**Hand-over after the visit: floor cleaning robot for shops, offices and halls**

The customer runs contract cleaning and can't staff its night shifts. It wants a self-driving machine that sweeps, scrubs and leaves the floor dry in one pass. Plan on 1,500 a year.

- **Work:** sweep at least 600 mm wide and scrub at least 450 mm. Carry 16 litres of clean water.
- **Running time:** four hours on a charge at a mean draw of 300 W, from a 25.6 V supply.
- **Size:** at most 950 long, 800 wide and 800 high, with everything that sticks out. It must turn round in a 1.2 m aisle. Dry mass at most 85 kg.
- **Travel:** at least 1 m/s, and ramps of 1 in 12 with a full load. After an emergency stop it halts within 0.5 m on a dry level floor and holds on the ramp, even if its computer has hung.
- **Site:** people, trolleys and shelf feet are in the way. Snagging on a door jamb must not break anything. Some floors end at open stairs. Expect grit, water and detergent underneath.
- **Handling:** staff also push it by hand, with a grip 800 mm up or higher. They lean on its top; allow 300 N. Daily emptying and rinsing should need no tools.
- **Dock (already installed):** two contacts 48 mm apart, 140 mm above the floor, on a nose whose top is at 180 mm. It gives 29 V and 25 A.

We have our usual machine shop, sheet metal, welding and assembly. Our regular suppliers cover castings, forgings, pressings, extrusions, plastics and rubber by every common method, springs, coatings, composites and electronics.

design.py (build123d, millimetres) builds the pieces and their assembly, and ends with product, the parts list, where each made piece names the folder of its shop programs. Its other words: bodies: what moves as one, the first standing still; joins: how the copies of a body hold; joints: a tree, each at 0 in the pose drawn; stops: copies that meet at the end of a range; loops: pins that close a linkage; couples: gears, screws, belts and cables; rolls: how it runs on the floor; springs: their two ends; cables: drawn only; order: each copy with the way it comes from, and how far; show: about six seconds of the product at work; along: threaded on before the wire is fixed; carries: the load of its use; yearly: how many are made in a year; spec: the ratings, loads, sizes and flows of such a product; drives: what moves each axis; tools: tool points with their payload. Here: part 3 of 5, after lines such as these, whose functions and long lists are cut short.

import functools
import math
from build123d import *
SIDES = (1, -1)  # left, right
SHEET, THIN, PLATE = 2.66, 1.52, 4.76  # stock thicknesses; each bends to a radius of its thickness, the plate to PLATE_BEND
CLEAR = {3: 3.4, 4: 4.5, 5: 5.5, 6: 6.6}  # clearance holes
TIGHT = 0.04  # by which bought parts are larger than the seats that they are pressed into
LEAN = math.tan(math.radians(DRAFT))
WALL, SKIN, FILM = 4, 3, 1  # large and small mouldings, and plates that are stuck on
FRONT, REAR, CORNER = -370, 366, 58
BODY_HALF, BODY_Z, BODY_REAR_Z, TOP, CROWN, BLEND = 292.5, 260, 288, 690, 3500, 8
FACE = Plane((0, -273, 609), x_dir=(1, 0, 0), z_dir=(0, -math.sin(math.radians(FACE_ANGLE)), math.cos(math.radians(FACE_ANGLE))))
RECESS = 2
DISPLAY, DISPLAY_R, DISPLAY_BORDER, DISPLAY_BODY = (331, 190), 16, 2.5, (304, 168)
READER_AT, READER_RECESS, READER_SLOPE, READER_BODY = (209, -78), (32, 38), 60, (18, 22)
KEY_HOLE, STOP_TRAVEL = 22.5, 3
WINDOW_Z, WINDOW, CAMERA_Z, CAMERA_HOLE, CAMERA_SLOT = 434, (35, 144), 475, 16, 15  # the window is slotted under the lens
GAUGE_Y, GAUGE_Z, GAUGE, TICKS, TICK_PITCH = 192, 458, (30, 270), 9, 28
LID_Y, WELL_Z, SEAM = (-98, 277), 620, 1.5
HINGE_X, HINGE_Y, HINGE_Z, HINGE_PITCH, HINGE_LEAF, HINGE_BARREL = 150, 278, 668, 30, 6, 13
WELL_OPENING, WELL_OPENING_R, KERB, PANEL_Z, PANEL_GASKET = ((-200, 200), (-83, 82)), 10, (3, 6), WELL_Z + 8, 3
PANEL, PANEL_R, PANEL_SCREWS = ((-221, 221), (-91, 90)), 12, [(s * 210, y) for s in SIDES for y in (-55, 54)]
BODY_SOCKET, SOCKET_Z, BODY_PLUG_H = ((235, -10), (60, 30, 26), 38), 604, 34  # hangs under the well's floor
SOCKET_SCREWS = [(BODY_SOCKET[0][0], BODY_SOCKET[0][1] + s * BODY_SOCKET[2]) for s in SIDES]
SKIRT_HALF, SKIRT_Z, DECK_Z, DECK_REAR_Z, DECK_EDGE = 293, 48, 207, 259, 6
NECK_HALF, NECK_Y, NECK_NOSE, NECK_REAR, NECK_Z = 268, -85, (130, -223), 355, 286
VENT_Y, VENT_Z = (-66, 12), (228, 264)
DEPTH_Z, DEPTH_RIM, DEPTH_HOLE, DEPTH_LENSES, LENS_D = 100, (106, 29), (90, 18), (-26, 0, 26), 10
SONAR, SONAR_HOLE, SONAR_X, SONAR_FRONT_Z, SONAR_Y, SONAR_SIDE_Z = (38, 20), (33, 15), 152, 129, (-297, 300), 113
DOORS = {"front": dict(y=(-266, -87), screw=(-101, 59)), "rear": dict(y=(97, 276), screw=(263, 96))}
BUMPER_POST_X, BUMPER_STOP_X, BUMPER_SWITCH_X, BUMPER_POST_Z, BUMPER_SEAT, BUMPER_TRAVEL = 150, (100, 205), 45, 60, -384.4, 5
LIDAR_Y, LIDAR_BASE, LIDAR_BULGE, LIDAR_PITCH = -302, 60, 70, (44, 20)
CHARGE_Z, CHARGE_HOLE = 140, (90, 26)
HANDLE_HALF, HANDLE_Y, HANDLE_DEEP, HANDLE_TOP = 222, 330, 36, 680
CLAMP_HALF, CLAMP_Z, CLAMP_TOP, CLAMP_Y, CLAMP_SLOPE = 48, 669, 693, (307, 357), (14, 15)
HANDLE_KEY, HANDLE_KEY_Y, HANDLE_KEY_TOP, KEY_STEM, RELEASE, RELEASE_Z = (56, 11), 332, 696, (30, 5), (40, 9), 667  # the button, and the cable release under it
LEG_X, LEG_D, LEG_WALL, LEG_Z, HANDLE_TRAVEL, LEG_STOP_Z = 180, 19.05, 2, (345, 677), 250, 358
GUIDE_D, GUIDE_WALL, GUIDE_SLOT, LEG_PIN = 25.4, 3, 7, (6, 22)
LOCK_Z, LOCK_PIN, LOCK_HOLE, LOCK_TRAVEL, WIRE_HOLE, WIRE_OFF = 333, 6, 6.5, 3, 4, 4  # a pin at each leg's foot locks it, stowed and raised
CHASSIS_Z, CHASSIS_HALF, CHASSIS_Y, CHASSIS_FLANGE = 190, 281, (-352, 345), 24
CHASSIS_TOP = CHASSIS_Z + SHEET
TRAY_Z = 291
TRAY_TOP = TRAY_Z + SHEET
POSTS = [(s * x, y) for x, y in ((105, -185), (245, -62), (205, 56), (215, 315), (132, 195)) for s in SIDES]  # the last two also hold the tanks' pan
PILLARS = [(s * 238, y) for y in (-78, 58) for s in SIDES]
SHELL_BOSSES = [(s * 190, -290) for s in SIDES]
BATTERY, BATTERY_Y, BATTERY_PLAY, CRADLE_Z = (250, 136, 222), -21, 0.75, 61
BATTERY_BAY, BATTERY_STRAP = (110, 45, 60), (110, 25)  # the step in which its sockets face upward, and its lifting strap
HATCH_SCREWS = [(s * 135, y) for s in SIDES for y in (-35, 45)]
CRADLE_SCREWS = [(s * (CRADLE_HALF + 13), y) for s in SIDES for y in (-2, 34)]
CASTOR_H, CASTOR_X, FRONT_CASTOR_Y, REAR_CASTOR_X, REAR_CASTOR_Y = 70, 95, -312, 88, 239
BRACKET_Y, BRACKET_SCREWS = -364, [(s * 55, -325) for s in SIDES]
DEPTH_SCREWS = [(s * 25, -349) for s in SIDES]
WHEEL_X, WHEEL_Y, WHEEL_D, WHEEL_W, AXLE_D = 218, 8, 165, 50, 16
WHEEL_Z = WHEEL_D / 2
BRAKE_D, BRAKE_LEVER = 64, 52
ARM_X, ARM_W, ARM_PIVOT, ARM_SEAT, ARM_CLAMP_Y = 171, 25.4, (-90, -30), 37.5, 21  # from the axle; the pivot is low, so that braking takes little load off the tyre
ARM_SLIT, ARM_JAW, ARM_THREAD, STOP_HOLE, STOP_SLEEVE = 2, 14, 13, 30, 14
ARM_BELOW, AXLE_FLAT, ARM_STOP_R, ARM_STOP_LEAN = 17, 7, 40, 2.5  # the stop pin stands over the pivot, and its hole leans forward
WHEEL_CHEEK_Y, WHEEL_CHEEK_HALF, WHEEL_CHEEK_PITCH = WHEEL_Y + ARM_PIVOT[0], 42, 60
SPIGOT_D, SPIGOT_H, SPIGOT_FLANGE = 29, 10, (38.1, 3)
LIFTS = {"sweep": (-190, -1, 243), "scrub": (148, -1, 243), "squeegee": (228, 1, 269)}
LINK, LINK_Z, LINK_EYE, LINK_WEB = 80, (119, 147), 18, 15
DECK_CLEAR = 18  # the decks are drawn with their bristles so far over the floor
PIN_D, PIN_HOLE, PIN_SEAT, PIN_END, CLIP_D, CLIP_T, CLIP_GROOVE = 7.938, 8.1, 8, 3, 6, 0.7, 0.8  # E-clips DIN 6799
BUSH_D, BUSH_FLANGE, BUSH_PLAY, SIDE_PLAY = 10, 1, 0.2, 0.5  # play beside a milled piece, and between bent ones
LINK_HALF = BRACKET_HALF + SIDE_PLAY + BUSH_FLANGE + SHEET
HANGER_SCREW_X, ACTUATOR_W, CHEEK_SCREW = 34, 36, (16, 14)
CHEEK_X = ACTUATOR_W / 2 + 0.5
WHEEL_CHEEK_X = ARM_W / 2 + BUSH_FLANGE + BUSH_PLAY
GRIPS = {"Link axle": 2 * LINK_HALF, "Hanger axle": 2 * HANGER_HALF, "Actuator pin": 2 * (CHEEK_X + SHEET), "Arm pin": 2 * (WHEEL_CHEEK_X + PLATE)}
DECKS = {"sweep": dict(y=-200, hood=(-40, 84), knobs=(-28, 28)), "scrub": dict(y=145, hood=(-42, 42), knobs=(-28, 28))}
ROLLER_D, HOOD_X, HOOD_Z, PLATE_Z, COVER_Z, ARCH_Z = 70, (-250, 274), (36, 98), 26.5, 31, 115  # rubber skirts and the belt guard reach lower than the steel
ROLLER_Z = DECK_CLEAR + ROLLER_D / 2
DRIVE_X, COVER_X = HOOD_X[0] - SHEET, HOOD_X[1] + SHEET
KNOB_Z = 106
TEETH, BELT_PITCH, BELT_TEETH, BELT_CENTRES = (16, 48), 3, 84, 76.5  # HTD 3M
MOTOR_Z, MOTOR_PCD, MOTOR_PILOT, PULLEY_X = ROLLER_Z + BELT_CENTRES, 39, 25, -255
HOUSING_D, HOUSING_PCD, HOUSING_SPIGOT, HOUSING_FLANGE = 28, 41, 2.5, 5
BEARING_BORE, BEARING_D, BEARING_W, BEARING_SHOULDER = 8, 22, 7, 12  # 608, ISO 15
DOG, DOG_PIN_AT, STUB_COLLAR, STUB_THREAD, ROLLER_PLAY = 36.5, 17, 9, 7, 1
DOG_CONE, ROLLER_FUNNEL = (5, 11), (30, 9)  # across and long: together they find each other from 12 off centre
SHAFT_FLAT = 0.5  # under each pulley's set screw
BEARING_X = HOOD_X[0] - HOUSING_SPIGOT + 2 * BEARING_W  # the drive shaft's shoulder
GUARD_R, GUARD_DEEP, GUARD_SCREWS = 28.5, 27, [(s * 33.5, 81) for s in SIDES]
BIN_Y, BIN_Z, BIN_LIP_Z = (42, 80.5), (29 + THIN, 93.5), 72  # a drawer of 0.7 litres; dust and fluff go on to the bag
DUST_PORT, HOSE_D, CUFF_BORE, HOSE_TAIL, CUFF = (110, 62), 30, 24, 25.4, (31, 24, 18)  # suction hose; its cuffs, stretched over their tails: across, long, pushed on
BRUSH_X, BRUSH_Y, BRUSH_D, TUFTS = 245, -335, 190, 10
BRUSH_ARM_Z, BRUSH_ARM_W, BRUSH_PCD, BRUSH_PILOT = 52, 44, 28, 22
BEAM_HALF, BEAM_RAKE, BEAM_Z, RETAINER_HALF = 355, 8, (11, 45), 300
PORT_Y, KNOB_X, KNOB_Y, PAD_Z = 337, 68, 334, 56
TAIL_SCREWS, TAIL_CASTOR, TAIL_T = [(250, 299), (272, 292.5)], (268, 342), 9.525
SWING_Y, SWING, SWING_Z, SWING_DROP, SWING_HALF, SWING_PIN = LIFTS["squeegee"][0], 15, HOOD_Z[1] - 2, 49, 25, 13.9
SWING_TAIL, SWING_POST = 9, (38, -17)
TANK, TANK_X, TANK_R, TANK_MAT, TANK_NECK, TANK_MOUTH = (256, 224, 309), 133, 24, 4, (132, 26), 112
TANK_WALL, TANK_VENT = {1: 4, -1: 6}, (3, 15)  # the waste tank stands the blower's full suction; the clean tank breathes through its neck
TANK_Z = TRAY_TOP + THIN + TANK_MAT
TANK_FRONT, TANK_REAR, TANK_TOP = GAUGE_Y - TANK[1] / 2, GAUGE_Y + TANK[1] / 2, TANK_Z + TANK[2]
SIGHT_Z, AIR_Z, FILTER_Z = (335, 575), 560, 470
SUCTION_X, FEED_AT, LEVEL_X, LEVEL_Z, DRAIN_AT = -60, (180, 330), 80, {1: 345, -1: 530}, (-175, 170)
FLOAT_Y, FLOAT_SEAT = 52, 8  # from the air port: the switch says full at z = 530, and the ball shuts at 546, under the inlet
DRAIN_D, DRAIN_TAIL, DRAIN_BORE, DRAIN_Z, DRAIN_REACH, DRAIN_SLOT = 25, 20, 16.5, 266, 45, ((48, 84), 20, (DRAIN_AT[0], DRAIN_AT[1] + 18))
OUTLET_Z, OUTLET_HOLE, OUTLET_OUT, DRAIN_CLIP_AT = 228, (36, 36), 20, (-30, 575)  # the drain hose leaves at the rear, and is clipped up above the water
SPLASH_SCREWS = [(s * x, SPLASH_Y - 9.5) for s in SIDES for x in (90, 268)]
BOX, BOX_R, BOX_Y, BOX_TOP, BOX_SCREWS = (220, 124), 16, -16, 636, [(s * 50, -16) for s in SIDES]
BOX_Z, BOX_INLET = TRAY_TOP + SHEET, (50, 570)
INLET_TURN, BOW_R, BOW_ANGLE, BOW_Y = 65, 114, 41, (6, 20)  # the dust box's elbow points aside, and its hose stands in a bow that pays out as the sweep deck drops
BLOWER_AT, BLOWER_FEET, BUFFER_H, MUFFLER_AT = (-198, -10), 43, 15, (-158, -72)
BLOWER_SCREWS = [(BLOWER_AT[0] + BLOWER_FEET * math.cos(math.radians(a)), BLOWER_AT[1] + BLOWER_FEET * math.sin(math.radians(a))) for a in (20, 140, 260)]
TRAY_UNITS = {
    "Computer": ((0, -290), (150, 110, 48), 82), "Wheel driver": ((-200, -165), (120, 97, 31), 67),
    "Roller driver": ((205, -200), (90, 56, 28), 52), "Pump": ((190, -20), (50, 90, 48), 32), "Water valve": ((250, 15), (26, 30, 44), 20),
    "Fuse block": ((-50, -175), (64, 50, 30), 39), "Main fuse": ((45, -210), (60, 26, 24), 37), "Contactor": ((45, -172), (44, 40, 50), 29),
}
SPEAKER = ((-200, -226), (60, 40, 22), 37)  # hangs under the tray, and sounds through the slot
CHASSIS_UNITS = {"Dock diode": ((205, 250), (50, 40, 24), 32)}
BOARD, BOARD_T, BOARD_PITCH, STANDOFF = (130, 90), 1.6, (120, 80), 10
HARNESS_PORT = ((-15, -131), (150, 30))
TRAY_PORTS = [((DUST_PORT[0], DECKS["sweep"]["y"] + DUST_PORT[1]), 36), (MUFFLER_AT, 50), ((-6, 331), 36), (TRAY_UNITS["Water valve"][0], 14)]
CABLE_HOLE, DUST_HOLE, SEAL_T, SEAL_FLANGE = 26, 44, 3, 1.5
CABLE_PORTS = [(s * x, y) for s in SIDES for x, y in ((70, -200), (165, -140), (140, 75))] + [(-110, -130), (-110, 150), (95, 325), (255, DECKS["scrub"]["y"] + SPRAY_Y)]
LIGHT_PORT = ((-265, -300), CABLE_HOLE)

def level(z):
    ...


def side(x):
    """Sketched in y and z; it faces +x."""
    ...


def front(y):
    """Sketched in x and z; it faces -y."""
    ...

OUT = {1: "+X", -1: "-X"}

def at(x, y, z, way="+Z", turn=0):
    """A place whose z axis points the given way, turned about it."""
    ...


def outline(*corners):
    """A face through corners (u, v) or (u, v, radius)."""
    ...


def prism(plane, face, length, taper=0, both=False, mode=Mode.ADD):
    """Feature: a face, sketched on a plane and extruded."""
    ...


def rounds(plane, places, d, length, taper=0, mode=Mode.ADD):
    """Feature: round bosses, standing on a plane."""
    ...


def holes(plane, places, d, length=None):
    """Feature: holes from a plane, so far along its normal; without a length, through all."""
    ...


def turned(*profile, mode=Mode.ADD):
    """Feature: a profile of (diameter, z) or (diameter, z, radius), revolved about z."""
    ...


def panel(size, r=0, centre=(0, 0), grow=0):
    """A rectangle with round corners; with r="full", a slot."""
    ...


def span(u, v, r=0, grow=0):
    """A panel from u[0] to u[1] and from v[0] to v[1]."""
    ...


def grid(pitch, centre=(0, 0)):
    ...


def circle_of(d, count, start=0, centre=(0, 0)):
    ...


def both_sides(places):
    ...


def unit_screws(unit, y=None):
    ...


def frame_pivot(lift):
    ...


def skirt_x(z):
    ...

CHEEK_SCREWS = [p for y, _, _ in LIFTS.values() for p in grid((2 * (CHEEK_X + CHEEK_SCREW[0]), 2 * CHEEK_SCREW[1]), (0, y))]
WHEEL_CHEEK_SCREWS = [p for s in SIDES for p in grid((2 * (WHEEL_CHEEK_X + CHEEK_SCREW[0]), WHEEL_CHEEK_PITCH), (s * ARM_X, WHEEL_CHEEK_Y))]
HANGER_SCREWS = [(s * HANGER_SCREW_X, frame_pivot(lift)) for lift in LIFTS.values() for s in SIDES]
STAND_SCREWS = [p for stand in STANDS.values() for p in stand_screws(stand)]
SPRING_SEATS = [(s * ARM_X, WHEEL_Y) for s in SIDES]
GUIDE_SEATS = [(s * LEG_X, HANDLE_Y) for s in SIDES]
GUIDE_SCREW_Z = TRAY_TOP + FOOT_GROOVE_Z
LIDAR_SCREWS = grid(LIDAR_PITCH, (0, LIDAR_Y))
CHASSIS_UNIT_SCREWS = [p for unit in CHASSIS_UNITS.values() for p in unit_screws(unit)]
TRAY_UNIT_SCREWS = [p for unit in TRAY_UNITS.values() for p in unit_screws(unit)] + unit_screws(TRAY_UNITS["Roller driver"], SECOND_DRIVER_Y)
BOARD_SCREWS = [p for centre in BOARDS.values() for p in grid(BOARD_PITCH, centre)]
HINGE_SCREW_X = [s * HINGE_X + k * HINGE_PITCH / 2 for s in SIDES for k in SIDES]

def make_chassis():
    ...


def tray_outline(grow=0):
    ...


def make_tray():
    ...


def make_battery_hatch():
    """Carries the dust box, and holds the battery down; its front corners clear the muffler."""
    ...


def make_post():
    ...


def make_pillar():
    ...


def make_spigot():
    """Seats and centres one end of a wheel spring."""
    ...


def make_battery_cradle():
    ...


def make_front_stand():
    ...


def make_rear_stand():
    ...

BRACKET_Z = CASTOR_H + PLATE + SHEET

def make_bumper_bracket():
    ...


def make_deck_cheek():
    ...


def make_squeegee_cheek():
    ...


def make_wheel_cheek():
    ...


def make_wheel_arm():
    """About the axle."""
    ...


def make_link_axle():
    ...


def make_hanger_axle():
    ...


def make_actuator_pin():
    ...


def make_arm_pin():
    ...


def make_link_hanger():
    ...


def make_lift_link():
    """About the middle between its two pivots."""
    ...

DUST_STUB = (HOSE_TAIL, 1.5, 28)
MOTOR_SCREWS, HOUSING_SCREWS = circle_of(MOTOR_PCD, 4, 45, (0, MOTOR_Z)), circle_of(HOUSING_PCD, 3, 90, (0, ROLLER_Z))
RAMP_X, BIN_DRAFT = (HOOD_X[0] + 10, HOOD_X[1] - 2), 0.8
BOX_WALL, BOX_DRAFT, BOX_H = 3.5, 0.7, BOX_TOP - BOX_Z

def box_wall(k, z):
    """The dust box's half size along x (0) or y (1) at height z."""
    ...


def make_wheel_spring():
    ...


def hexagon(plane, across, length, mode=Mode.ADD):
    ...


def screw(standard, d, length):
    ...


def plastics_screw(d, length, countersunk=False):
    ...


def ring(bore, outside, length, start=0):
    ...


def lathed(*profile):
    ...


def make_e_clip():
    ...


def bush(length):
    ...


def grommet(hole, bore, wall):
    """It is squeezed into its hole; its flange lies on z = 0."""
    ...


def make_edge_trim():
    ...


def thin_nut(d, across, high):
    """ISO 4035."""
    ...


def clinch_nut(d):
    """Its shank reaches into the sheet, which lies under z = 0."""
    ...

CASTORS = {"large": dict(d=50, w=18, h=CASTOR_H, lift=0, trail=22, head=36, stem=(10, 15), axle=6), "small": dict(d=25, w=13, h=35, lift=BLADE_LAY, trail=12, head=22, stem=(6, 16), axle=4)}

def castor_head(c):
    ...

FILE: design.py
def castor_fork(c):
    axle, gap = (c["trail"], c["d"] / 2 - c["h"]), c["w"] + 4
    with BuildPart() as fork:
        rounds(level(-6.2), [(0, 0)], c["head"], 2)
        prism(level(-6.2), panel((c["head"] * 0.7, gap + 4)), 2)
        for y in (-gap / 2, gap / 2 + 2):
            prism(front(y), outline((-c["head"] * 0.35, -4.2), (-c["head"] * 0.35, -8), (axle[0] - 4, axle[1] - 7, 4), (axle[0] + 9, axle[1] - 7, 4), (c["head"] * 0.35, -4.2)), 2)
        rounds(front(gap / 2 + 3), [axle], c["axle"], gap + 6)
        holes(level(-7), [(0, 0)], c["head"] / 3 + 0.2, 4)
    return fork.part


def castor_wheel(c):
    w, hub, bore = c["w"] / 2, c["w"] / 2 + 1.8, c["axle"] + 0.2
    half = [(bore, hub), (bore + 6, hub), (bore + 6, w / 2), (c["d"] * 0.74, w / 2), (c["d"] * 0.74, w), (c["d"], w, 3)]
    return lathed(*half, *[(p[0], -p[1], *p[2:]) for p in half[::-1]])


def make_hub_motor_stator():
    """z points outward from the wheel's middle."""
    shoulder = ARM_X + ARM_W / 2 - WHEEL_X
    end = shoulder - ARM_W - 2
    with BuildPart() as stator:
        turned((0, end), (AXLE_D - 1, end), (AXLE_D, end + 1), (AXLE_D, shoulder), (22, shoulder), (22, -15), (110, -15), (110, 15), (22, 15), (22, 19), (0, 19))
        prism(level(end), span((AXLE_FLAT, AXLE_D), (-AXLE_D, AXLE_D)), ARM_W, mode=Mode.SUBTRACT)
    return stator.part


def make_hub_brake():
    """On the stator's shoulder; springs close it when its coil is dead, and the lever, which points down, locks it open."""
    near, far = ARM_X + ARM_W / 2 - WHEEL_X + 0.6, -22.4
    with BuildPart() as brake:
        turned((22, near), (BRAKE_D, near, 1.5), (BRAKE_D, far), (22, far))
        prism(level(near + 2), span((BRAKE_D / 2 - 4, BRAKE_LEVER), (-6, 6), 3), 4)
    return brake.part


def make_hub_motor_rotor():
    return lathed((22.1, -22), (128, -22), (128, 22), (60, 22), (50, 24), (0, 24), (0, 19.1), (22.1, 19.1), (22.1, 16), (111, 16), (111, -16), (22.1, -16))


def make_hub_motor_tyre():
    w = WHEEL_W / 2
    return lathed((128, -w), (WHEEL_D, -w, 8), (WHEEL_D, w, 8), (128, w))


ACTUATOR_SHUT, ROD_D = 92, 14


def make_actuator_case():
    """About its pin."""
    with BuildPart() as case:
        prism(level(9), span((-ACTUATOR_W / 2, ACTUATOR_W / 2), (-14, 51), 8), -33)
        rounds(level(-24), [(0, 34)], 32, -38)
        rounds(level(-24), [(0, 0)], 23, 39 - ACTUATOR_SHUT)
        holes(level(15 - ACTUATOR_SHUT), [(0, 0)], ROD_D + 0.1, ACTUATOR_SHUT - 23)
        holes(side(0), [(0, 0)], PIN_HOLE)
    return case.part


def make_actuator_rod():
    """About its eye."""
    with BuildPart() as rod:
        rounds(side(-ROD_D / 2), [(0, 0)], 17, ROD_D)
        rounds(level(5), [(0, 0)], ROD_D - 0.02, ACTUATOR_SHUT - 15)
        holes(side(0), [(0, 0)], PIN_HOLE)
    return rod.part


def make_roller_motor():
    with BuildPart() as motor:
        turned((0, -95), (57, -95, 3), (57, 0), (MOTOR_PILOT, 0), (MOTOR_PILOT, 2), (6.05, 2), (6.05, -20), (0, -20))
        holes(level(-8), circle_of(MOTOR_PCD, 4, 45), 4, 8)
    return motor.part


def make_roller_motor_shaft():
    with BuildPart() as shaft:
        turned((0, -19.9), (6, -19.9), (6, 24.5), (0, 24.5))
        prism(level(4.5), span((-3, 3), (3 - SHAFT_FLAT, 3)), 20, mode=Mode.SUBTRACT)
    return shaft.part


def make_brush_motor():
    with BuildPart() as motor:
        turned((0, -90), (35.8, -90, 2), (35.8, -33), (36, -33), (36, 0), (BRUSH_PILOT, 0), (BRUSH_PILOT, 2.5), (8.05, 2.5), (8.05, -10), (0, -10))
        holes(level(-7), circle_of(BRUSH_PCD, 4, 45), 3, 7)
    return motor.part


BRUSH_SHAFT, BRUSH_HUB_Z = 20, BRUSH_ARM_Z - 22


def make_brush_motor_shaft():
    with BuildPart() as shaft:
        turned((0, -9.9), (8, -9.9), (8, BRUSH_SHAFT), (4, BRUSH_SHAFT), (4, BRUSH_SHAFT - 10), (0, BRUSH_SHAFT - 10))
        prism(level(BRUSH_SHAFT), span((3, 5), (-5, 5)), -15, mode=Mode.SUBTRACT)
    return shaft.part


def make_side_brush():
    seat, root, tip = BRUSH_ARM_Z + SHEET - BRUSH_SHAFT, Vector(36, 0, BRUSH_HUB_Z + 5.5), Vector(BRUSH_D / 2, 0, DECK_CLEAR + 2.8)
    with BuildPart() as brush:
        turned(*[(p[0], BRUSH_HUB_Z + p[1], *p[2:]) for p in ((4.5, 0), (86, 0, 2), (86, 10, 3), (20, 13), (20, 19), (4.5, 19))])
        with BuildSketch(level(seat)):
            Circle(4.03)
            add(span((3.03, 5), (-5, 5)), mode=Mode.SUBTRACT)
        extrude(amount=20, mode=Mode.SUBTRACT)
        with PolarLocations(0, TUFTS):
            add(Solid.make_cone(1.6, 2.8, (tip - root).length, Plane(root, z_dir=tip - root)))
    return brush.part


ROLLER_X, CORE_D = (-233, 270), 36


def make_brush_roller():
    """From its driven end."""
    length, socket, seat = ROLLER_X[1] - ROLLER_X[0], BEARING_X + DOG + ROLLER_PLAY - ROLLER_X[0], COVER_X - STUB_COLLAR - BEARING_W - ROLLER_X[0]
    with BuildPart() as roller:
        turned((12.2, ROLLER_FUNNEL[1]), (ROLLER_FUNNEL[0], 0), (CORE_D, 0), (CORE_D, length), (BEARING_D + 0.04, length), (BEARING_D + 0.04, seat), (18, seat), (18, seat - 3), (0, seat - 3), (0, socket), (12.2, socket))
        prism(level(0), panel((4.2, 26)), socket - 4, mode=Mode.SUBTRACT)
        with BuildSketch(level(2)):
            with PolarLocations(0, 12, 15):
                Polygon((CORE_D / 2 - 1, -1.5), (ROLLER_D / 2 - 0.1, -2.5), (ROLLER_D / 2 - 0.1, 2.5), (CORE_D / 2 - 1, 1.5), align=None)
        extrude(amount=length - 4)
    return roller.part


BELT_W, BELT_BACK, BELT_LAND, TOOTH, PULLEY_HUB, PULLEY_FLANGE, PULLEY_FACE = 9, 0.8, 0.38, (1.7, 0.9, 1.1), 7, 1.2, 10.3
PITCH_R = [n * BELT_PITCH / (2 * math.pi) for n in TEETH]
BELT_LEAN = math.asin((PITCH_R[0] - PITCH_R[1]) / BELT_CENTRES)
PULLEYS = [(6, 12), (BEARING_BORE, 20)]  # bore and hub
SET_SCREWS = [(3, 4), (4, 6), (6, ARM_BELOW - AXLE_FLAT)]  # ISO 4026: in the two pulleys, and under the wheel's axle


def on_belt(s, h):
    """The point so far along the belt from the small pulley's top, and h outside the pitch line."""
    (r1, r2), a, run = PITCH_R, BELT_LEAN, BELT_CENTRES * math.cos(BELT_LEAN)
    wrap = r2 * (math.pi - 2 * a)
    if s < run:
        return (r1 + h) * math.sin(a) + s * math.cos(a), (r1 + h) * math.cos(a) - s * math.sin(a)
    if s < run + wrap:
        t = math.pi / 2 - a - (s - run) / r2
        return BELT_CENTRES + (r2 + h) * math.cos(t), (r2 + h) * math.sin(t)
    if s < 2 * run + wrap:
        s -= run + wrap
        return BELT_CENTRES + (r2 + h) * math.sin(a) - s * math.cos(a), -(r2 + h) * math.cos(a) - s * math.sin(a)
    t = a - math.pi / 2 - (s - 2 * run - wrap) / r1
    return (r1 + h) * math.cos(t), (r1 + h) * math.sin(t)


def make_belt():
    (root, tip, deep), (r1, r2), a = TOOTH, [r + BELT_BACK for r in PITCH_R], BELT_LEAN
    teeth = [on_belt((k + 0.5) * BELT_PITCH + u, -BELT_LAND - h) for k in range(BELT_TEETH) for u, h in ((-root / 2, 0), (-tip / 2, deep), (tip / 2, deep), (root / 2, 0))]
    p, q = (r1 * math.sin(a), r1 * math.cos(a)), (BELT_CENTRES + r2 * math.sin(a), r2 * math.cos(a))
    with BuildPart() as belt:
        with BuildSketch():
            with BuildLine():
                Line(p, q)
                ThreePointArc(q, (BELT_CENTRES + r2, 0), (q[0], -q[1]))
                Line((q[0], -q[1]), (p[0], -p[1]))
                ThreePointArc((p[0], -p[1]), (-r1, 0), p)
            make_face()
            Polygon(*teeth[::-1], align=None, mode=Mode.SUBTRACT)
        extrude(amount=BELT_W / 2, both=True)
    return belt.part


def pulley(k):
    """The small (0) or the large (1) one, with a groove under a tooth of the belt."""
    (bore, hub), r, face = PULLEYS[k], PITCH_R[k] - BELT_LAND - 0.05, PULLEY_HUB + PULLEY_FLANGE
    x, y = on_belt((BELT_TEETH * (1 - k / 2) - 3.5) * BELT_PITCH, 0)
    with BuildPart() as part:
        turned((bore, 0), (hub, 0), (hub, PULLEY_HUB), (2 * r + 4, PULLEY_HUB), (2 * r + 4, face), (2 * r, face), (2 * r, face + PULLEY_FACE), (2 * r + 4, face + PULLEY_FACE), (2 * r + 4, face + PULLEY_FACE + PULLEY_FLANGE), (bore, face + PULLEY_FACE + PULLEY_FLANGE))
        with BuildSketch(level(face)):
            with PolarLocations(r, TEETH[k], math.degrees(math.atan2(y, x - k * BELT_CENTRES))):
                Polygon((0.3, 1.05), (-1.25, 0.6), (-1.25, -0.6), (0.3, -1.05), align=None)
        extrude(amount=PULLEY_FACE, mode=Mode.SUBTRACT)
        holes(front(0), [(0, PULLEY_HUB / 2)], SET_SCREWS[k][0], hub)
    return part.part


def set_screw(d, length):
    with BuildPart() as part:
        turned((0, -length), (0.75 * d, -length), (d, d / 8 - length), (d, 0), (0, 0))
        hexagon(level(0), d / 2, -0.4 * length, Mode.SUBTRACT)
    return part.part


def hinge_leaf(way, low, high):
    """The fixed (-1) or the moving (1) leaf of the 50 x 50 torque hinge."""
    axis, inner = (0, HINGE_BARREL / 2), HINGE_BARREL / 2 + 0.3
    with BuildPart() as leaf:
        prism(level(0), span(sorted((way * inner, way * 25)), (-25, 25), 2), HINGE_LEAF)
        prism(level(0), span(sorted((0, way * (inner + 3))), (low, high)), HINGE_LEAF)
        rounds(front(high), [axis], HINGE_BARREL, high - low)
        if way < 0:
            rounds(front(24), [axis], 6, 30)
        else:
            holes(front(0), [axis], 6.04)
        with Locations(*[(way * HINGE_PITCH / 2, s * HINGE_PITCH / 2, HINGE_LEAF) for s in SIDES]):
            CounterSinkHole(2.65, 5, counter_sink_angle=90)
    return leaf.part


def boxed_unit(unit, fins=False, stub=0):
    """A case with two ears; a stub is a port through the plate that it stands on."""
    _, (w, d, h), half = unit
    with BuildPart() as part:
        prism(level(0), panel((2 * half + 12, min(d, 16)), 3), 3)
        prism(level(0), panel((w, d), 4), h)
        holes(level(0), [(s * half, 0) for s in SIDES], CLEAR[4])
        if fins:
            with BuildSketch(level(h)):
                with GridLocations(10, 0, w // 10 - 1, 1):
                    Rectangle(6, d)
            extrude(amount=-8, mode=Mode.SUBTRACT)
        if stub:
            rounds(level(0), [(0, 0)], stub[0], -stub[1])
    return part.part

def make_pump():
    _, (w, d, h), half = TRAY_UNITS["Pump"]
    with BuildPart() as pump:
        prism(level(0), panel((2 * half + 12, 30), 3), 3)
        rounds(front(10), [(0, 22)], 42, d / 2 + 10)
        prism(front(d / 2), panel((w, h), 8, (0, h / 2)), d / 2 - 10)
        holes(level(0), [(s * half, 0) for s in SIDES], CLEAR[4])
    return pump.part


def bent_pipe(plane, corners, radius, d, bore):
    """Feature: a pipe along corners in a plane."""
    with BuildLine(plane) as way:
        FilletPolyline(*corners, radius=radius)
    with BuildSketch(Plane(way.wire() @ 0, z_dir=way.wire() % 0)) as section:
        Circle(d / 2)
        Circle(bore / 2, mode=Mode.SUBTRACT)
    sweep(section.sketch, way.wire())


def make_drain_spigot():
    """z = 0 is the tank's underside; its tail points rearward."""
    with BuildPart() as spigot:
        turned((DRAIN_BORE + 1, -3), (40, -3), (40, 0), (DRAIN_D - 0.2, 0), (DRAIN_D - 0.2, 5), (DRAIN_BORE + 1, 5))
        bent_pipe(Plane.YZ, [(0, -1), (0, DRAIN_Z - TANK_Z), (DRAIN_REACH, DRAIN_Z - TANK_Z)], 14, DRAIN_TAIL, DRAIN_BORE)
    return spigot.part


OUTLET_IN = 34


def make_drain_outlet():
    """z = 0 is the shell's outer face; its outer tail lies along x."""
    with BuildPart() as outlet:
        prism(level(0), panel(OUTLET_HOLE, 5, grow=4), 3)
        snap_body(OUTLET_HOLE, 5, 14, 0)
        holes(level(0), [(0, 0)], DRAIN_BORE)
        bent_pipe(Plane.XZ, [(0, -OUTLET_IN), (0, OUTLET_OUT), (DRAIN_REACH, OUTLET_OUT)], 14, DRAIN_TAIL, DRAIN_BORE)
    return outlet.part


DRAIN_CUFF = (30, 60)


def make_hose_clip():
    """z = 0 is the shell's outer face; the hose lies along y."""
    inner = DRAIN_CUFF[0] - TIGHT
    with BuildPart() as clip:
        prism(level(0), panel((40, 40), 4), 2)
        prism(level(2), panel((10, 16)), OUTLET_OUT - inner / 2 - 2.5)
        rounds(front(8), [(0, OUTLET_OUT)], inner + 3, 16)
        holes(front(0), [(0, OUTLET_OUT)], inner)
        prism(level(OUTLET_OUT), panel((inner - 4, 20)), inner, mode=Mode.SUBTRACT)
    return clip.part


def make_body_socket():
    with BuildPart() as socket:
        add(boxed_unit(BODY_SOCKET))
        prism(level(BODY_SOCKET[1][2]), panel(BODY_SOCKET[1][:2], 6, grow=-4), -10, mode=Mode.SUBTRACT)
    return socket.part


def make_body_plug():
    """z = 0 meets the socket."""
    with BuildPart() as plug_:
        prism(level(0), panel(BODY_SOCKET[1][:2], 4), BODY_PLUG_H)
        prism(level(0), panel(BODY_SOCKET[1][:2], 6, grow=TIGHT / 2 - 4), -9.5)
    return plug_.part


def make_lock_body():
    """About its pin; its spigot is pinned in the leg's foot."""
    top = LEG_Z[0] - LOCK_Z
    with BuildPart() as body:
        turned((0, -12), (LEG_D - 2, -12), (LEG_D, -11), (LEG_D, top), (LEG_D - 2 * LEG_WALL - 0.1, top), (LEG_D - 2 * LEG_WALL - 0.1, top + 22), (0, top + 22))
        holes(front(LEG_D), [(0, 0)], LOCK_PIN + 0.1, LEG_D + 6)
        holes(front(0), [(0, LEG_STOP_Z - LOCK_Z)], LEG_PIN[0] + 0.1)
        holes(level(0), [(WIRE_OFF, 0)], WIRE_HOLE, top + 22)
    return body.part


def make_lock_pin():
    """z = 0 is the leg's axis."""
    tip = LEG_D / 2 + LOCK_TRAVEL - 0.4
    return lathed((0, -2.5), (LOCK_PIN, -2.5), (LOCK_PIN, tip - 0.5), (LOCK_PIN - 1, tip), (0, tip))


def make_handle_release():
    """z = 0 lies on the bar."""
    with BuildPart() as release:
        prism(level(0), panel((RELEASE[0] + 12, RELEASE[1]), 2), 2)
        prism(level(0), panel(RELEASE, 2), -20)
        prism(level(2), panel(KEY_STEM, 1, grow=0.1), -16, mode=Mode.SUBTRACT)
        prism(side(0), panel((2.5, 8), "full", (0, RELEASE_Z + 3 - HANDLE_TOP)), RELEASE[0], both=True, mode=Mode.SUBTRACT)
    return release.part


def make_handle_button():
    """z = 0 lies on the bar."""
    with BuildPart() as button:
        prism(level(CLAMP_TOP - 5 - HANDLE_TOP), panel(HANDLE_KEY, 3, (0, HANDLE_KEY_Y - HANDLE_Y)), HANDLE_KEY_TOP - CLAMP_TOP + 5)
        fillet(button.faces().sort_by(Axis.Z)[-1].edges(), 1)
        prism(level(LOCK_TRAVEL - 14), panel(KEY_STEM, 1), CLAMP_TOP + 10 - HANDLE_TOP - LOCK_TRAVEL)
    return button.part


BATTERY_SOCKETS, BATTERY_SOCKET_Y = {"minus": (-40, 16), "logic": (-20, 12), "data": (0, 12), "dock": (20, 16), "plus": (40, 16)}, 25  # keyed; x and diameter


def make_battery():
    with BuildPart() as battery:
        prism(level(0), panel(BATTERY[:2], 8), BATTERY[2])
        fillet(battery.edges().group_by(Axis.Z)[0], 4)
        prism(level(BATTERY[2]), panel(BATTERY_BAY[:2], centre=(0, (BATTERY[1] - BATTERY_BAY[1]) / 2)), -BATTERY_BAY[2], mode=Mode.SUBTRACT)
        for x, d in BATTERY_SOCKETS.values():
            rounds(level(BATTERY[2] - BATTERY_BAY[2]), [(x, BATTERY_SOCKET_Y - BATTERY_Y)], d, 8)
        prism(level(BATTERY[2]), panel((BATTERY_STRAP[0] - 30, 60), 10, (0, -25)), -20, mode=Mode.SUBTRACT)  # room for the fingers
        prism(level(BATTERY[2]), panel(BATTERY_STRAP, 2, (0, -25)), 3)
    return battery.part


LIDAR_TOP = DECK_Z + 5 - CHASSIS_TOP


def make_lidar_base():
    with BuildPart() as base:
        prism(level(0), panel((LIDAR_BASE, LIDAR_BASE), 8), LIDAR_TOP)
        rounds(level(0), [(0, 0)], LIDAR_BULGE, LIDAR_TOP - 1)
        holes(level(0), grid(LIDAR_PITCH), 4, 8)
    return base.part


def make_lidar_head():
    return lathed((0, 0), (52, 0), (52, 9), (58, 11), (58, 40, 5), (0, 40))


DEPTH_BODY, LENS_OUT = (88, 26, 35), 10.5


def make_depth_camera():
    with BuildPart() as camera:
        prism(level(0), panel((70, 20), 3), 14)
        prism(front(DEPTH_BODY[1] / 2), panel((DEPTH_BODY[0], 24), "full", (0, DEPTH_Z - BRACKET_Z)), DEPTH_BODY[1])
        rounds(front(-DEPTH_BODY[1] / 2), [(x, DEPTH_Z - BRACKET_Z) for x in DEPTH_LENSES], LENS_D, LENS_OUT)
        holes(level(0), [(x, 0) for x, _ in DEPTH_SCREWS], 4, 8)
    return camera.part


def snap_body(hole, r, deep, k):
    """Feature: a body for a hole in the shell, with a barbed arm on each side across x (k = 0) or y (k = 1)."""
    edge, barb, across = hole[k] / 2 - 0.1, -WALL - 0.7, (front(4), side(-4))[k]
    prism(level(0), panel(hole, r, grow=-0.1), -deep)
    for s in SIDES:
        prism(across.offset(-1), outline(*[(s * (edge - u), z) for u, z in ((-1, -3), (2.2, -3), (2.2, 1 - deep), (-1, 1 - deep))]), 10, mode=Mode.SUBTRACT)
        prism(across, outline(*[(s * (edge - u), z) for u, z in ((0, -3.5), (1.2, -3.5), (1.2, -deep), (0, -deep), (0, barb - 3), (-0.6, barb - 0.5), (-0.6, barb), (0, barb))]), 8)


def make_sonar():
    with BuildPart() as sonar:
        prism(level(0), panel(SONAR, "full"), 1.5)
        snap_body(SONAR_HOLE, "full", 14, 1)
        holes(level(1), [(s * 8.5, 0) for s in SIDES], 14, 1)
    return sonar.part


def make_charge_block():
    with BuildPart() as block:
        prism(level(0), panel(CHARGE_HOLE, 5, grow=4), 3)
        snap_body(CHARGE_HOLE, 5, 14, 0)
    return block.part


def make_display():
    with BuildPart() as display:
        prism(level(0), panel(DISPLAY, DISPLAY_R, grow=-DISPLAY_BORDER - 0.3), -RECESS)
        prism(level(-RECESS), panel(DISPLAY_BODY, 4), -12)
    return display.part


def make_reader():
    with BuildPart() as reader:
        prism(level(0), panel((23, 28), 2), 1.5)
        prism(level(0), panel(READER_BODY, 2), -14)
        prism(level(0.5), panel((9, 10), 1, (5, 2)), 1, mode=Mode.SUBTRACT)
    return reader.part


def make_camera():
    """z = 0 is the shell's inner face."""
    with BuildPart() as camera:
        prism(level(0), panel((32, 32), 4), -18)
        turned((0, 0), (CAMERA_HOLE, 0), (CAMERA_HOLE, WALL + 2), (11, WALL + 2), (8, WALL), (0, WALL))
    return camera.part


def switch_body(*head):
    """A 22 mm panel switch: its threaded barrel under a head of (diameter, z) corners."""
    return lathed((0, -40), (20, -40), (20, -16), (22, -16), (22, 0), *head)


def make_stop_button_body():
    return switch_body((28, 0), (28, 2.5), (21, 2.5), (21, 9), (14.1, 9), (14.1, -2), (17.2, -2), (17.2, -8), (0, -8))


def make_stop_button_head():
    skirt = 2.5 + STOP_TRAVEL
    return lathed((0, -4), (17, -4), (17, -2), (14, -2), (14, 13), (21.2, 13), (21.2, skirt), (25.5, skirt), (30, 16), (30, 21, 2), (0, 21))


def make_key_switch():
    with BuildPart() as switch:
        add(switch_body((27, 0), (26, 2), (18, 2), (18, 1), (0, 1)))
        prism(level(1), panel((11, 2.5)), -4, mode=Mode.SUBTRACT)
    return switch.part


def make_slot_light():
    with BuildPart() as light:
        prism(level(0), tray_outline(), -8)
        prism(level(0), tray_outline(-4), -8, mode=Mode.SUBTRACT)
    return light.part


def make_sight_tube():
    """x = 0 is the tank's wall, z = 0 its lower port."""
    rise = SIGHT_Z[1] - SIGHT_Z[0]
    with BuildPart() as tube:
        rounds(level(-8), [(8, 0)], 13, rise + 16)
        rounds(side(-8), [(0, 0), (0, rise)], 10, 16)
        holes(level(-4), [(8, 0)], 8, rise + 8)
        holes(side(-8), [(0, 0), (0, rise)], 6, 16)
    return tube.part


SPIGOT_OUT, AIR_BORE, ELBOW_OUT, ELBOW_DROP, ELBOW_TAIL = 23, 24, 27, 50, 22


def make_hose_elbow():
    """It comes out of a wall at y = 0 toward +y, and turns down into a tail for the hose's cuff."""
    neck = ELBOW_TAIL - ELBOW_DROP
    with BuildPart() as elbow:
        bent_pipe(Plane.YZ, [(-22, 0), (ELBOW_OUT, 0), (ELBOW_OUT, neck)], 20, HOSE_D, AIR_BORE)
        rounds(level(neck), [(0, ELBOW_OUT)], HOSE_D, -2)
        rounds(level(neck), [(0, ELBOW_OUT)], HOSE_TAIL, -ELBOW_TAIL)
        holes(level(neck), [(0, ELBOW_OUT)], HOSE_TAIL - 4, -ELBOW_TAIL)
    return elbow.part


def make_float_cage():
    """It passes a wall at y = 0; a duct leads up to the ball's seat."""
    seat, floor, wall = FLOAT_SEAT, FLOAT_SEAT - 52, TANK_WALL[-1] + 1
    with BuildPart() as cage:
        rounds(level(floor - 3), [(0, FLOAT_Y)], 50, 81)
        prism(side(0), outline((wall, -17), (FLOAT_Y, -17), (FLOAT_Y, seat + 26), (wall, seat + 26, 16)), 16, both=True)
        rounds(front(wall), [(0, 0)], HOSE_D, wall + SPIGOT_OUT)
        prism(side(0), outline((wall + 2, -14), (wall + 21, -14), (wall + 21, seat + 3), (FLOAT_Y, seat + 3), (FLOAT_Y, seat + 23), (wall + 2, seat + 23, 14)), 13, both=True, mode=Mode.SUBTRACT)
        holes(front(wall + 3), [(0, 0)], AIR_BORE, wall + 3 + SPIGOT_OUT)
        holes(level(seat), [(0, FLOAT_Y)], AIR_BORE + 4, 23)
        holes(level(floor), [(0, FLOAT_Y)], 44, 52)
        prism(side(0), span((FLOAT_Y - 12, FLOAT_Y + 12), (floor + 4, seat - 6)), 30, both=True, mode=Mode.SUBTRACT)
    return cage.part


def make_float_ball():
    with BuildPart() as ball:
        Sphere(19)
    return ball.part


BLOWER_Z, BLOWER_INLET, BLOWER_OUTLET = TRAY_TOP + BUFFER_H, (44, 100, 116), 20


def make_blower():
    (inlet, top, end), outlet = BLOWER_INLET, (MUFFLER_AT[0] - BLOWER_AT[0], MUFFLER_AT[1] - BLOWER_AT[1])
    with BuildPart() as blower:
        turned((0, 0), (102, 0), (102, 12), (70, 12), (70, 50), (116, 50, 6), (116, top, 6), (inlet + TIGHT, top), (inlet + TIGHT, end), (inlet - 6, end), (inlet - 6, top - 4), (108, top - 4), (108, 66), (0, 66))
        rounds(level(BLOWER_OUTLET), [outlet], HOSE_D + TIGHT, 60)
        rounds(level(56), [outlet], 50, 38)
        holes(level(BLOWER_OUTLET), [outlet], AIR_BORE, 60)
        holes(level(70), [outlet], 44, 20)
        holes(level(0), [(x - BLOWER_AT[0], y - BLOWER_AT[1]) for x, y in BLOWER_SCREWS], 4, 11)
    return blower.part


VALVE_Z, VALVE_PORT = BLOWER_Z + BLOWER_INLET[1] + 2, 65


def make_air_valve():
    wet, dry, top = AIR_Z - VALVE_Z, FILTER_Z - VALVE_Z, AIR_Z - VALVE_Z + 24
    with BuildPart() as valve:
        rounds(level(0), [(0, 0)], 56, top)
        rounds(front(VALVE_PORT), [(0, wet)], HOSE_D, VALVE_PORT)
        rounds(side(0), [(0, dry)], HOSE_D, VALVE_PORT)
        prism(front(-20), panel((24, 44), 3, (0, (wet + dry) / 2)), 36)  # the flap's motor
        holes(level(0), [(0, 0)], BLOWER_INLET[0], top - 4)
        holes(front(VALVE_PORT), [(0, wet)], AIR_BORE, VALVE_PORT)
        holes(side(0), [(0, dry)], AIR_BORE, VALVE_PORT)
    return valve.part


BAG = (140, 92, 270)


def make_dust_bag():
    """Its collar lies at y = 0, about the inlet."""
    size = span((-92, BAG[0] - 92), (30 - BAG[2], 30), 15)
    with BuildPart() as bag:
        prism(front(0), size, -BAG[1])
        prism(front(3), span((-92, BAG[0] - 92), (30 - BAG[2], 30), 15, -1), 4 - BAG[1], mode=Mode.SUBTRACT)
        holes(front(4), [(0, 0)], HOSE_D - 1, 5)
    return bag.part


# ---------------------------------------------------------------- places
def up(places, z):
    return [at(x, y, z) for x, y in places]


def down(places, z):
    return [at(x, y, z, "-Z") for x, y in places]


def flipped(s, x, y, z):
    """Upright; on the right side, turned half round."""
    return at(s * x, y, z, turn=90 - 90 * s)


def on_face(place, above=0):
    return FACE.location * Location((*place, above))


DECK_Y = [deck["y"] for deck in DECKS.values()]
SWEEP_Y, SCRUB_Y = DECK_Y
ARM_PINS = [(s * ARM_X, WHEEL_CHEEK_Y, WHEEL_Z + ARM_PIVOT[1] + over) for s in SIDES for over in (0, ARM_STOP_R)]
PINS = {
    "Link axle": [(0, lift[0], z) for lift in LIFTS.values() for z in LINK_Z],
    "Hanger axle": [(0, frame_pivot(lift), z) for lift in LIFTS.values() for z in LINK_Z],
    "Actuator pin": [(0, y, z) for y, _, z in LIFTS.values()],
    "Arm pin": ARM_PINS,
}
CLIPS = [at(x + s * (GRIPS[name] / 2 + SIDE_PLAY + 0.05), y, z, OUT[s], 90 + 90 * s) for name, places in PINS.items() for x, y, z in places for s in SIDES]
LINK_BUSHES = [place for lift in LIFTS.values() for z in LINK_Z for s in SIDES for place in (at(s * (LINK_HALF - SHEET), lift[0], z, OUT[s]), at(s * LINK_HALF, frame_pivot(lift), z, OUT[-s]))]
LARGE_CASTORS = [(s * x, y) for x, y in ((CASTOR_X, FRONT_CASTOR_Y), (REAR_CASTOR_X, REAR_CASTOR_Y)) for s in SIDES]
SMALL_CASTORS = both_sides([TAIL_CASTOR])
SHAFT_BEARINGS = [at(BEARING_X - k * BEARING_W, y, ROLLER_Z, "-X") for y in DECK_Y for k in (0, 1)]
BEARINGS = SHAFT_BEARINGS + [at(COVER_X - STUB_COLLAR, y, ROLLER_Z, "-X") for y in DECK_Y]
PULLEY_PLACES = [[at(PULLEY_X, y, z, "-X", 180) for y in DECK_Y] for z in (MOTOR_Z, ROLLER_Z)]
BRUSH_MOTORS = [at(s * BRUSH_X, BRUSH_Y, BRUSH_ARM_Z + SHEET, "-Z") for s in SIDES]
HINGES = [at(s * HINGE_X, HINGE_Y, HINGE_Z, turn=-90) for s in SIDES]
SONARS = [at(s * SONAR_X, FRONT + (SONAR_FRONT_Z - SONAR[1] / 2 - SKIRT_Z) * LEAN, SONAR_FRONT_Z, "-Y") for s in SIDES]
SONARS += [at(s * skirt_x(SONAR_SIDE_Z - SONAR[0] / 2), y, SONAR_SIDE_Z, OUT[s]) for s in SIDES for y in SONAR_Y]
CHARGE_AT = at(0, REAR - (CHARGE_Z - CHARGE_HOLE[1] / 2 - 4 - SKIRT_Z) * LEAN, CHARGE_Z, "+Y")
VENTS = [Plane((s * (NECK_HALF - WALL - (sum(VENT_Z) / 2 - DECK_Z + 8) * LEAN), sum(VENT_Y) / 2, sum(VENT_Z) / 2), x_dir=(0, 1, 0), z_dir=(-s, 0, -LEAN)).location for s in SIDES]
BOX_FRONT, BOX_SIDE = BOX_Y - box_wall(1, BOX_INLET[1]), -box_wall(0, FILTER_Z)
MOUTH_Z = TANK_TOP + TANK_NECK[1]
SIGHT_PORTS = [at(s * (TANK_X + TANK[0] / 2), GAUGE_Y, z, OUT[s]) for s in SIDES for z in SIGHT_Z]
LEVEL_PORTS = [at(s * LEVEL_X, TANK_FRONT, LEVEL_Z[s], "-Y") for s in SIDES]
FEED_PORT, ON_SEAL = at(FEED_AT[0], TANK_FRONT, FEED_AT[1], "-Y"), at(0, 0, SEAL_FLANGE)
OUTLET_AT = at(DRAIN_AT[0], REAR - (OUTLET_Z - OUTLET_HOLE[1] / 2 - 4 - SKIRT_Z) * LEAN, OUTLET_Z, "+Y")
DRAIN_CLIP = Plane((DRAIN_CLIP_AT[0], REAR - (DRAIN_CLIP_AT[1] - BODY_Z) * LEAN, DRAIN_CLIP_AT[1]), x_dir=(-1, 0, 0), z_dir=(0, 1, LEAN))
DRAIN_END = DRAIN_CLIP.location * at(0, -DRAIN_CUFF[1] / 2, OUTLET_OUT, "+Y")
SOCKET_AT = at(*BODY_SOCKET[0], SOCKET_Z, "-Z", 90)
DUST_INLET = at(BOX_INLET[0], BOX_FRONT, BOX_INLET[1], turn=180) * Rot(0, INLET_TURN, 0)
HOSE_ENDS = [  # the tips of the four tails
    at(0, PORT_Y, BEAM_Z[1] + 35), at(SUCTION_X, TANK_REAR + ELBOW_OUT, AIR_Z - ELBOW_DROP, "-Z"),
    at(*TRAY_PORTS[0][0], HOOD_Z[1] + DUST_STUB[2]), DUST_INLET * at(0, ELBOW_OUT, -ELBOW_DROP, "-Z"),
]
AIR_PORTS = [at(BLOWER_AT[0], TANK_FRONT, AIR_Z, "-Y"), at(SUCTION_X, TANK_REAR, AIR_Z, "+Y"), at(BOX_INLET[0], BOX_FRONT, BOX_INLET[1], "-Y"), at(BOX_SIDE, BLOWER_AT[1], FILTER_Z, "-X")]
SLEEVES = [at(BLOWER_AT[0], BLOWER_AT[1] + VALVE_PORT, AIR_Z, "+Y"), at(BLOWER_AT[0] + VALVE_PORT, BLOWER_AT[1], FILTER_Z, "+X")]
SPRING_POSTS = both_sides([(SWING_POST[0], SWING_Y + SWING_POST[1])])
WASHER_T, SMALL_WASHER_T = 1.6, 0.8
FILTER_AT, FILTER_SEAT = at(BOX_SIDE, BLOWER_AT[1], FILTER_Z, "+X"), 7.5
MUFFLER = at(*MUFFLER_AT, BLOWER_Z + BLOWER_OUTLET)
BIN_SKIRT = Plane((COVER_X + SHEET, SWEEP_Y + 52, BIN_Z[0]), x_dir=(0, 1, 0), z_dir=(1, 0, -math.tan(math.radians(BIN_DRAFT)))).location * Location((0, DECK_CLEAR + 13 - BIN_Z[0], 0))


def castor_wheel_at(c, x, y):
    return at(x, y + c["trail"], c["d"] / 2 + c["lift"], "+X")


def on_decks(x, spots, way):
    return [at(x, y + u, z, way) for y in DECK_Y for u, z in spots]


# Clinch nuts by their use: thread, sheet and places, on the face away from the screw's head; those in stainless sheet are of the hardened kind
NUTS = {
    "Stand nut": (6, "Chassis-1", up(STAND_SCREWS, CHASSIS_TOP)),
    "Cheek nut": (5, "Chassis-1", down(CHEEK_SCREWS + CRADLE_SCREWS, CHASSIS_Z)),
    "Hanger nut": (5, "Chassis-1", up(WHEEL_CHEEK_SCREWS + HANGER_SCREWS + SPRING_SEATS, CHASSIS_TOP)),
    "Chassis nut": (4, "Chassis-1", down(CHASSIS_UNIT_SCREWS, CHASSIS_Z)),
    "Door nut": (5, "Chassis-1", [at(s * (CHASSIS_HALF - SHEET), *d["screw"], OUT[-s]) for d in DOORS.values() for s in SIDES]),
    "Tray nut": (4, "Tray-1", down(TRAY_UNIT_SCREWS + HATCH_SCREWS + SPLASH_SCREWS, TRAY_Z)),
    "Speaker nut": (4, "Tray-1", up(unit_screws(SPEAKER), TRAY_TOP)),
    "Box nut": (4, "Battery hatch-1", down(BOX_SCREWS, TRAY_TOP)),
    "Housing nut": (4, "drive plate", on_decks(DRIVE_X, HOUSING_SCREWS, "-X")),
    "Guard nut": (4, "drive plate", on_decks(HOOD_X[0], GUARD_SCREWS, "+X")),
    "Cover nut": (5, "end plate", [at(HOOD_X[1], deck["y"] + y, KNOB_Z, "-X") for deck in DECKS.values() for y in deck["knobs"]]),
}

# Screws by their use: standard, diameter, length, places. Machine screws, set screws and castor stems have a locking patch on the thread.
SCREWS = {
    "Post screw": ("ISO7380", 6, 16, down(POSTS, CHASSIS_Z) + up(POSTS[:-2], TRAY_TOP) + up(POSTS[-2:], TRAY_TOP + THIN)),
    "Pillar screw": ("ISO7380", 6, 16, down(PILLARS, TRAY_Z) + up(PILLARS, WELL_Z + WASHER_T)),
    "Stand screw": ("ISO7380", 6, 12, down(STAND_SCREWS, CHASSIS_Z - PLATE)),
    "Cheek screw": ("ISO7380", 5, 8, up(CHEEK_SCREWS, CHASSIS_TOP + SHEET)),
    "Wheel cheek screw": ("ISO7380", 5, 10, down(WHEEL_CHEEK_SCREWS, CHASSIS_Z - PLATE)),
    "Hanger screw": ("ISO7380", 5, 8, down(HANGER_SCREWS, CHASSIS_Z - SHEET)),
    "Cradle screw": ("ISO7380", 5, 8, up(CRADLE_SCREWS, CHASSIS_TOP + SHEET)),
    "Bracket screw": ("ISO7380", 5, 8, up(BRACKET_SCREWS, BRACKET_Z)),
    "Spigot screw": ("ISO7380", 5, 16, down(SPRING_SEATS, CHASSIS_Z - SPIGOT_H)),
    "Foot screw": ("ISO7380", 6, 12, down(GUIDE_SEATS, TRAY_Z)),
    "Guide screw": ("ISO7380", 5, 6, [at(x, y + GUIDE_D / 2, GUIDE_SCREW_Z, "+Y") for x, y in GUIDE_SEATS]),
    "Wall screw": ("ISO7380", 4, 8, up(SPLASH_SCREWS, TRAY_TOP + THIN)),
    "Seat screw": ("ISO7380", 5, 20, up(SPRING_SEATS, WHEEL_Z + ARM_SEAT + SPIGOT_H)),
    "Clamp screw": ("ISO4762", 6, 30, down([(x, y + ARM_CLAMP_Y) for x, y in SPRING_SEATS], WHEEL_Z - ARM_BELOW)),
    "Unit screw": ("ISO7380", 4, 8, up(CHASSIS_UNIT_SCREWS, CHASSIS_TOP + 3) + up(TRAY_UNIT_SCREWS, TRAY_TOP + 3) + down(unit_screws(SPEAKER), TRAY_Z - 3)),
    "Sensor screw": ("ISO7380", 4, 8, down(LIDAR_SCREWS, CHASSIS_Z) + down(DEPTH_SCREWS, BRACKET_Z - SHEET)),
    "Board screw": ("ISO7380", 3, 8, up(BOARD_SCREWS, TRAY_Z + STANDOFF + BOARD_T)),
    "Buffer screw": ("ISO7380", 4, 8, down(BLOWER_SCREWS, TRAY_Z - SMALL_WASHER_T)),
    "Hatch screw": ("ISO7380", 4, 8, up(HATCH_SCREWS, BOX_Z)),
    "Box screw": ("ISO7380", 4, 10, up(BOX_SCREWS, BOX_Z + BOX_WALL + SMALL_WASHER_T)),
    "Housing screw": ("ISO7380", 4, 10, on_decks(HOOD_X[0] + HOUSING_FLANGE, HOUSING_SCREWS, "+X")),
    "Motor screw": ("ISO7380", 4, 8, on_decks(DRIVE_X, MOTOR_SCREWS, "-X")),
    "Guard screw": ("ISO7380", 4, 8, on_decks(DRIVE_X - 2.5, GUARD_SCREWS, "-X")),
    "Stub screw": ("ISO7380", 5, 8, [at(COVER_X + SHEET, y, ROLLER_Z, "+X") for y in DECK_Y]),
    "Gearbox screw": ("ISO7380", 3, 8, down([p for s in SIDES for p in circle_of(BRUSH_PCD, 4, 45, (s * BRUSH_X, BRUSH_Y))], BRUSH_ARM_Z)),
    "Brush screw": ("ISO7380", 4, 12, down(both_sides([(BRUSH_X, BRUSH_Y)]), BRUSH_HUB_Z)),
    "Pivot screw": ("ISO7380", 6, 12, up([(0, SWING_Y)], HOOD_Z[1] + SHEET)),
}
PLASTICS_SCREWS = {
    "Shell screw": ("TAPPING", 4.2, 13, down(SHELL_BOSSES, CHASSIS_Z)),
    "Panel screw": ("TAPPING", 4.2, 13, up(PANEL_SCREWS, PANEL_Z + SHEET)),
    "Socket screw": ("TAPPING", 4.2, 13, down(SOCKET_SCREWS, SOCKET_Z - 3)),
    "Bumper screw": ("TAPPING", 4.2, 13, [at(s * BUMPER_POST_X, BRACKET_Y + SHEET + 1, BUMPER_POST_Z, "+Y") for s in SIDES]),
    "Beam screw": ("TAPPING", 4.2, 22, up(both_sides(TAIL_SCREWS), BEAM_Z[1] + TAIL_T)),
    "Lid screw": ("TAPPING", 4.8, 16, down([(x, HINGE_Y - HINGE_PITCH / 2) for x in HINGE_SCREW_X], HINGE_Z)),
    "Hinge screw": ("WOOD", 5, 20, up([(x, HINGE_Y + HINGE_PITCH / 2) for x in HINGE_SCREW_X], HINGE_Z + HINGE_LEAF)),
}


def copies(places, shape):
    return [place * shape for place in places]


def screws(name):
    if name in SCREWS:
        return copies(SCREWS[name][3], screw(*SCREWS[name][:3]))
    standard, d, length, places = PLASTICS_SCREWS[name]
    return copies(places, plastics_screw(d, length, standard == "WOOD"))


def nuts(name):
    return copies(NUTS[name][2], clinch_nut(NUTS[name][0]))


def pulley_screws(k):
    (bore, _), (d, length) = PULLEYS[k], SET_SCREWS[k]
    return copies([place * at(0, SHAFT_FLAT - bore / 2 - length, PULLEY_HUB / 2, "-Y") for place in PULLEY_PLACES[k]], set_screw(d, length))


def pin_places(name):
    return [at(*p, "+X") for p in PINS[name]]


def tray_unit(name):
    return at(*TRAY_UNITS[name][0], TRAY_TOP)


def chassis_unit(name):
    return at(*CHASSIS_UNITS[name][0], CHASSIS_TOP)


if __name__ == "__main__":
    home, large, small = Location((0, 0, 0)), CASTORS["large"], CASTORS["small"]
    assembly = Compound(children=[
        # frame
        home * make_chassis(),  # Chassis-1
        *copies(up(CABLE_PORTS, CHASSIS_TOP) + up([LIGHT_PORT[0]], TRAY_TOP), grommet(CABLE_HOLE, CABLE_HOLE - 4, SHEET)),  # Cable grommet
        at(*TRAY_PORTS[0][0], CHASSIS_TOP) * grommet(DUST_HOLE, DUST_HOLE - 4, SHEET),  # Dust grommet-1
        *copies(up(POSTS, CHASSIS_TOP), make_post()),  # Post
        at(0, 0, TRAY_Z) * make_tray(),  # Tray-1

        *copies(up([TRAY_PORTS[0][0], TRAY_PORTS[2][0]], TRAY_TOP), grommet(TRAY_PORTS[0][1], HOSE_D + 2, SHEET)),  # Hose grommet
        at(*HARNESS_PORT[0], TRAY_TOP) * make_edge_trim(),  # Edge trim-1
        at(0, 0, TRAY_TOP) * make_battery_hatch(),  # Battery hatch-1
        *copies(up(PILLARS, TRAY_TOP), make_pillar()),  # Pillar
        *copies(up(PILLARS, WELL_Z - WALL), ring(6.4, 9, WALL)),  # Pillar sleeve
        *copies(up(PILLARS, WELL_Z), ring(6.4, 18, WASHER_T)),  # Pillar washer
        home * make_battery_cradle(),  # Battery cradle-1
        home * make_front_stand(),  # Front stand-1
        home * make_rear_stand(),  # Rear stand-1
        home * make_bumper_bracket(),  # Bumper bracket-1
        *copies([at(x, y, CASTOR_H, turn=90) for x, y in LARGE_CASTORS], castor_head(large)),  # Castor head
        *copies([at(x, y, CASTOR_H, turn=90) for x, y in LARGE_CASTORS], castor_fork(large)),  # Castor fork
        *copies([castor_wheel_at(large, *p) for p in LARGE_CASTORS], castor_wheel(large)),  # Castor wheel
        *copies(up(LARGE_CASTORS, CASTOR_H + PLATE), thin_nut(10, 16, 5)),  # Castor nut
        # drive wheels
        *copies([Location((s * ARM_X + k * WHEEL_CHEEK_X, WHEEL_CHEEK_Y, CHASSIS_Z), (180, 0, 90 - 90 * k)) for s in SIDES for k in SIDES], make_wheel_cheek()),  # Wheel cheek
        *copies(up(SPRING_SEATS, WHEEL_Z), make_wheel_arm()),  # Wheel arm
        *copies([at(x + k * ARM_W / 2, y, z, OUT[-k]) for x, y, z in ARM_PINS[::2] for k in SIDES], bush(10)),  # Arm bush
        *copies([at(*p, "+X") for p in ARM_PINS[1::2]], ring(PIN_D, STOP_SLEEVE, 2 * WHEEL_CHEEK_X - 0.4, 0.2 - WHEEL_CHEEK_X)),  # Stop sleeve
        *copies(up(SPRING_SEATS, WHEEL_Z + ARM_SEAT) + down(SPRING_SEATS, CHASSIS_Z), make_spigot()),  # Spigot
        *copies(up(SPRING_SEATS, WHEEL_Z + ARM_SEAT + SPIGOT_FLANGE[1]), make_wheel_spring()),  # Wheel spring
        *copies([at(s * WHEEL_X, WHEEL_Y, WHEEL_Z, OUT[s], 90 - 90 * s) for s in SIDES], make_hub_motor_stator()),  # Hub motor stator
        *copies([at(s * WHEEL_X, WHEEL_Y, WHEEL_Z, OUT[s], 90 - 90 * s) for s in SIDES], make_hub_brake()),  # Hub brake
        *copies(down(SPRING_SEATS, WHEEL_Z - ARM_BELOW), set_screw(*SET_SCREWS[2])),  # Axle set screw
        *copies([at(s * WHEEL_X, WHEEL_Y, WHEEL_Z, OUT[s]) for s in SIDES], make_hub_motor_rotor()),  # Hub motor rotor
        *copies([at(s * WHEEL_X, WHEEL_Y, WHEEL_Z, OUT[s]) for s in SIDES], make_hub_motor_tyre()),  # Hub motor tyre
        # lifts
        *copies([at(0, frame_pivot(lift), 0) for lift in LIFTS.values()], make_link_hanger()),  # Link hanger
        *copies([at(0, y + way * LINK / 2, z) for y, way, _ in LIFTS.values() for z in LINK_Z], make_lift_link()),  # Lift link
        *copies(LINK_BUSHES, bush(2.6)),  # Link bush
        *copies([flipped(s, CHEEK_X, LIFTS[name][0], CHASSIS_TOP) for name in DECKS for s in SIDES], make_deck_cheek()),  # Deck cheek
        *copies([flipped(s, CHEEK_X, SWING_Y, CHASSIS_TOP) for s in SIDES], make_squeegee_cheek()),  # Squeegee cheek
        *copies([at(0, y, z) for y, _, z in LIFTS.values()], make_actuator_case()),  # Actuator case
        *copies([at(0, y, LINK_Z[1]) for y, _, _ in LIFTS.values()], make_actuator_rod()),  # Actuator rod
        *copies(pin_places("Link axle"), make_link_axle()),  # Link axle
        *copies(pin_places("Hanger axle"), make_hanger_axle()),  # Hanger axle
        *copies(pin_places("Actuator pin"), make_actuator_pin()),  # Actuator pin
        *copies(pin_places("Arm pin"), make_arm_pin()),  # Arm pin
        *copies(CLIPS, make_e_clip()),  # Pin clip
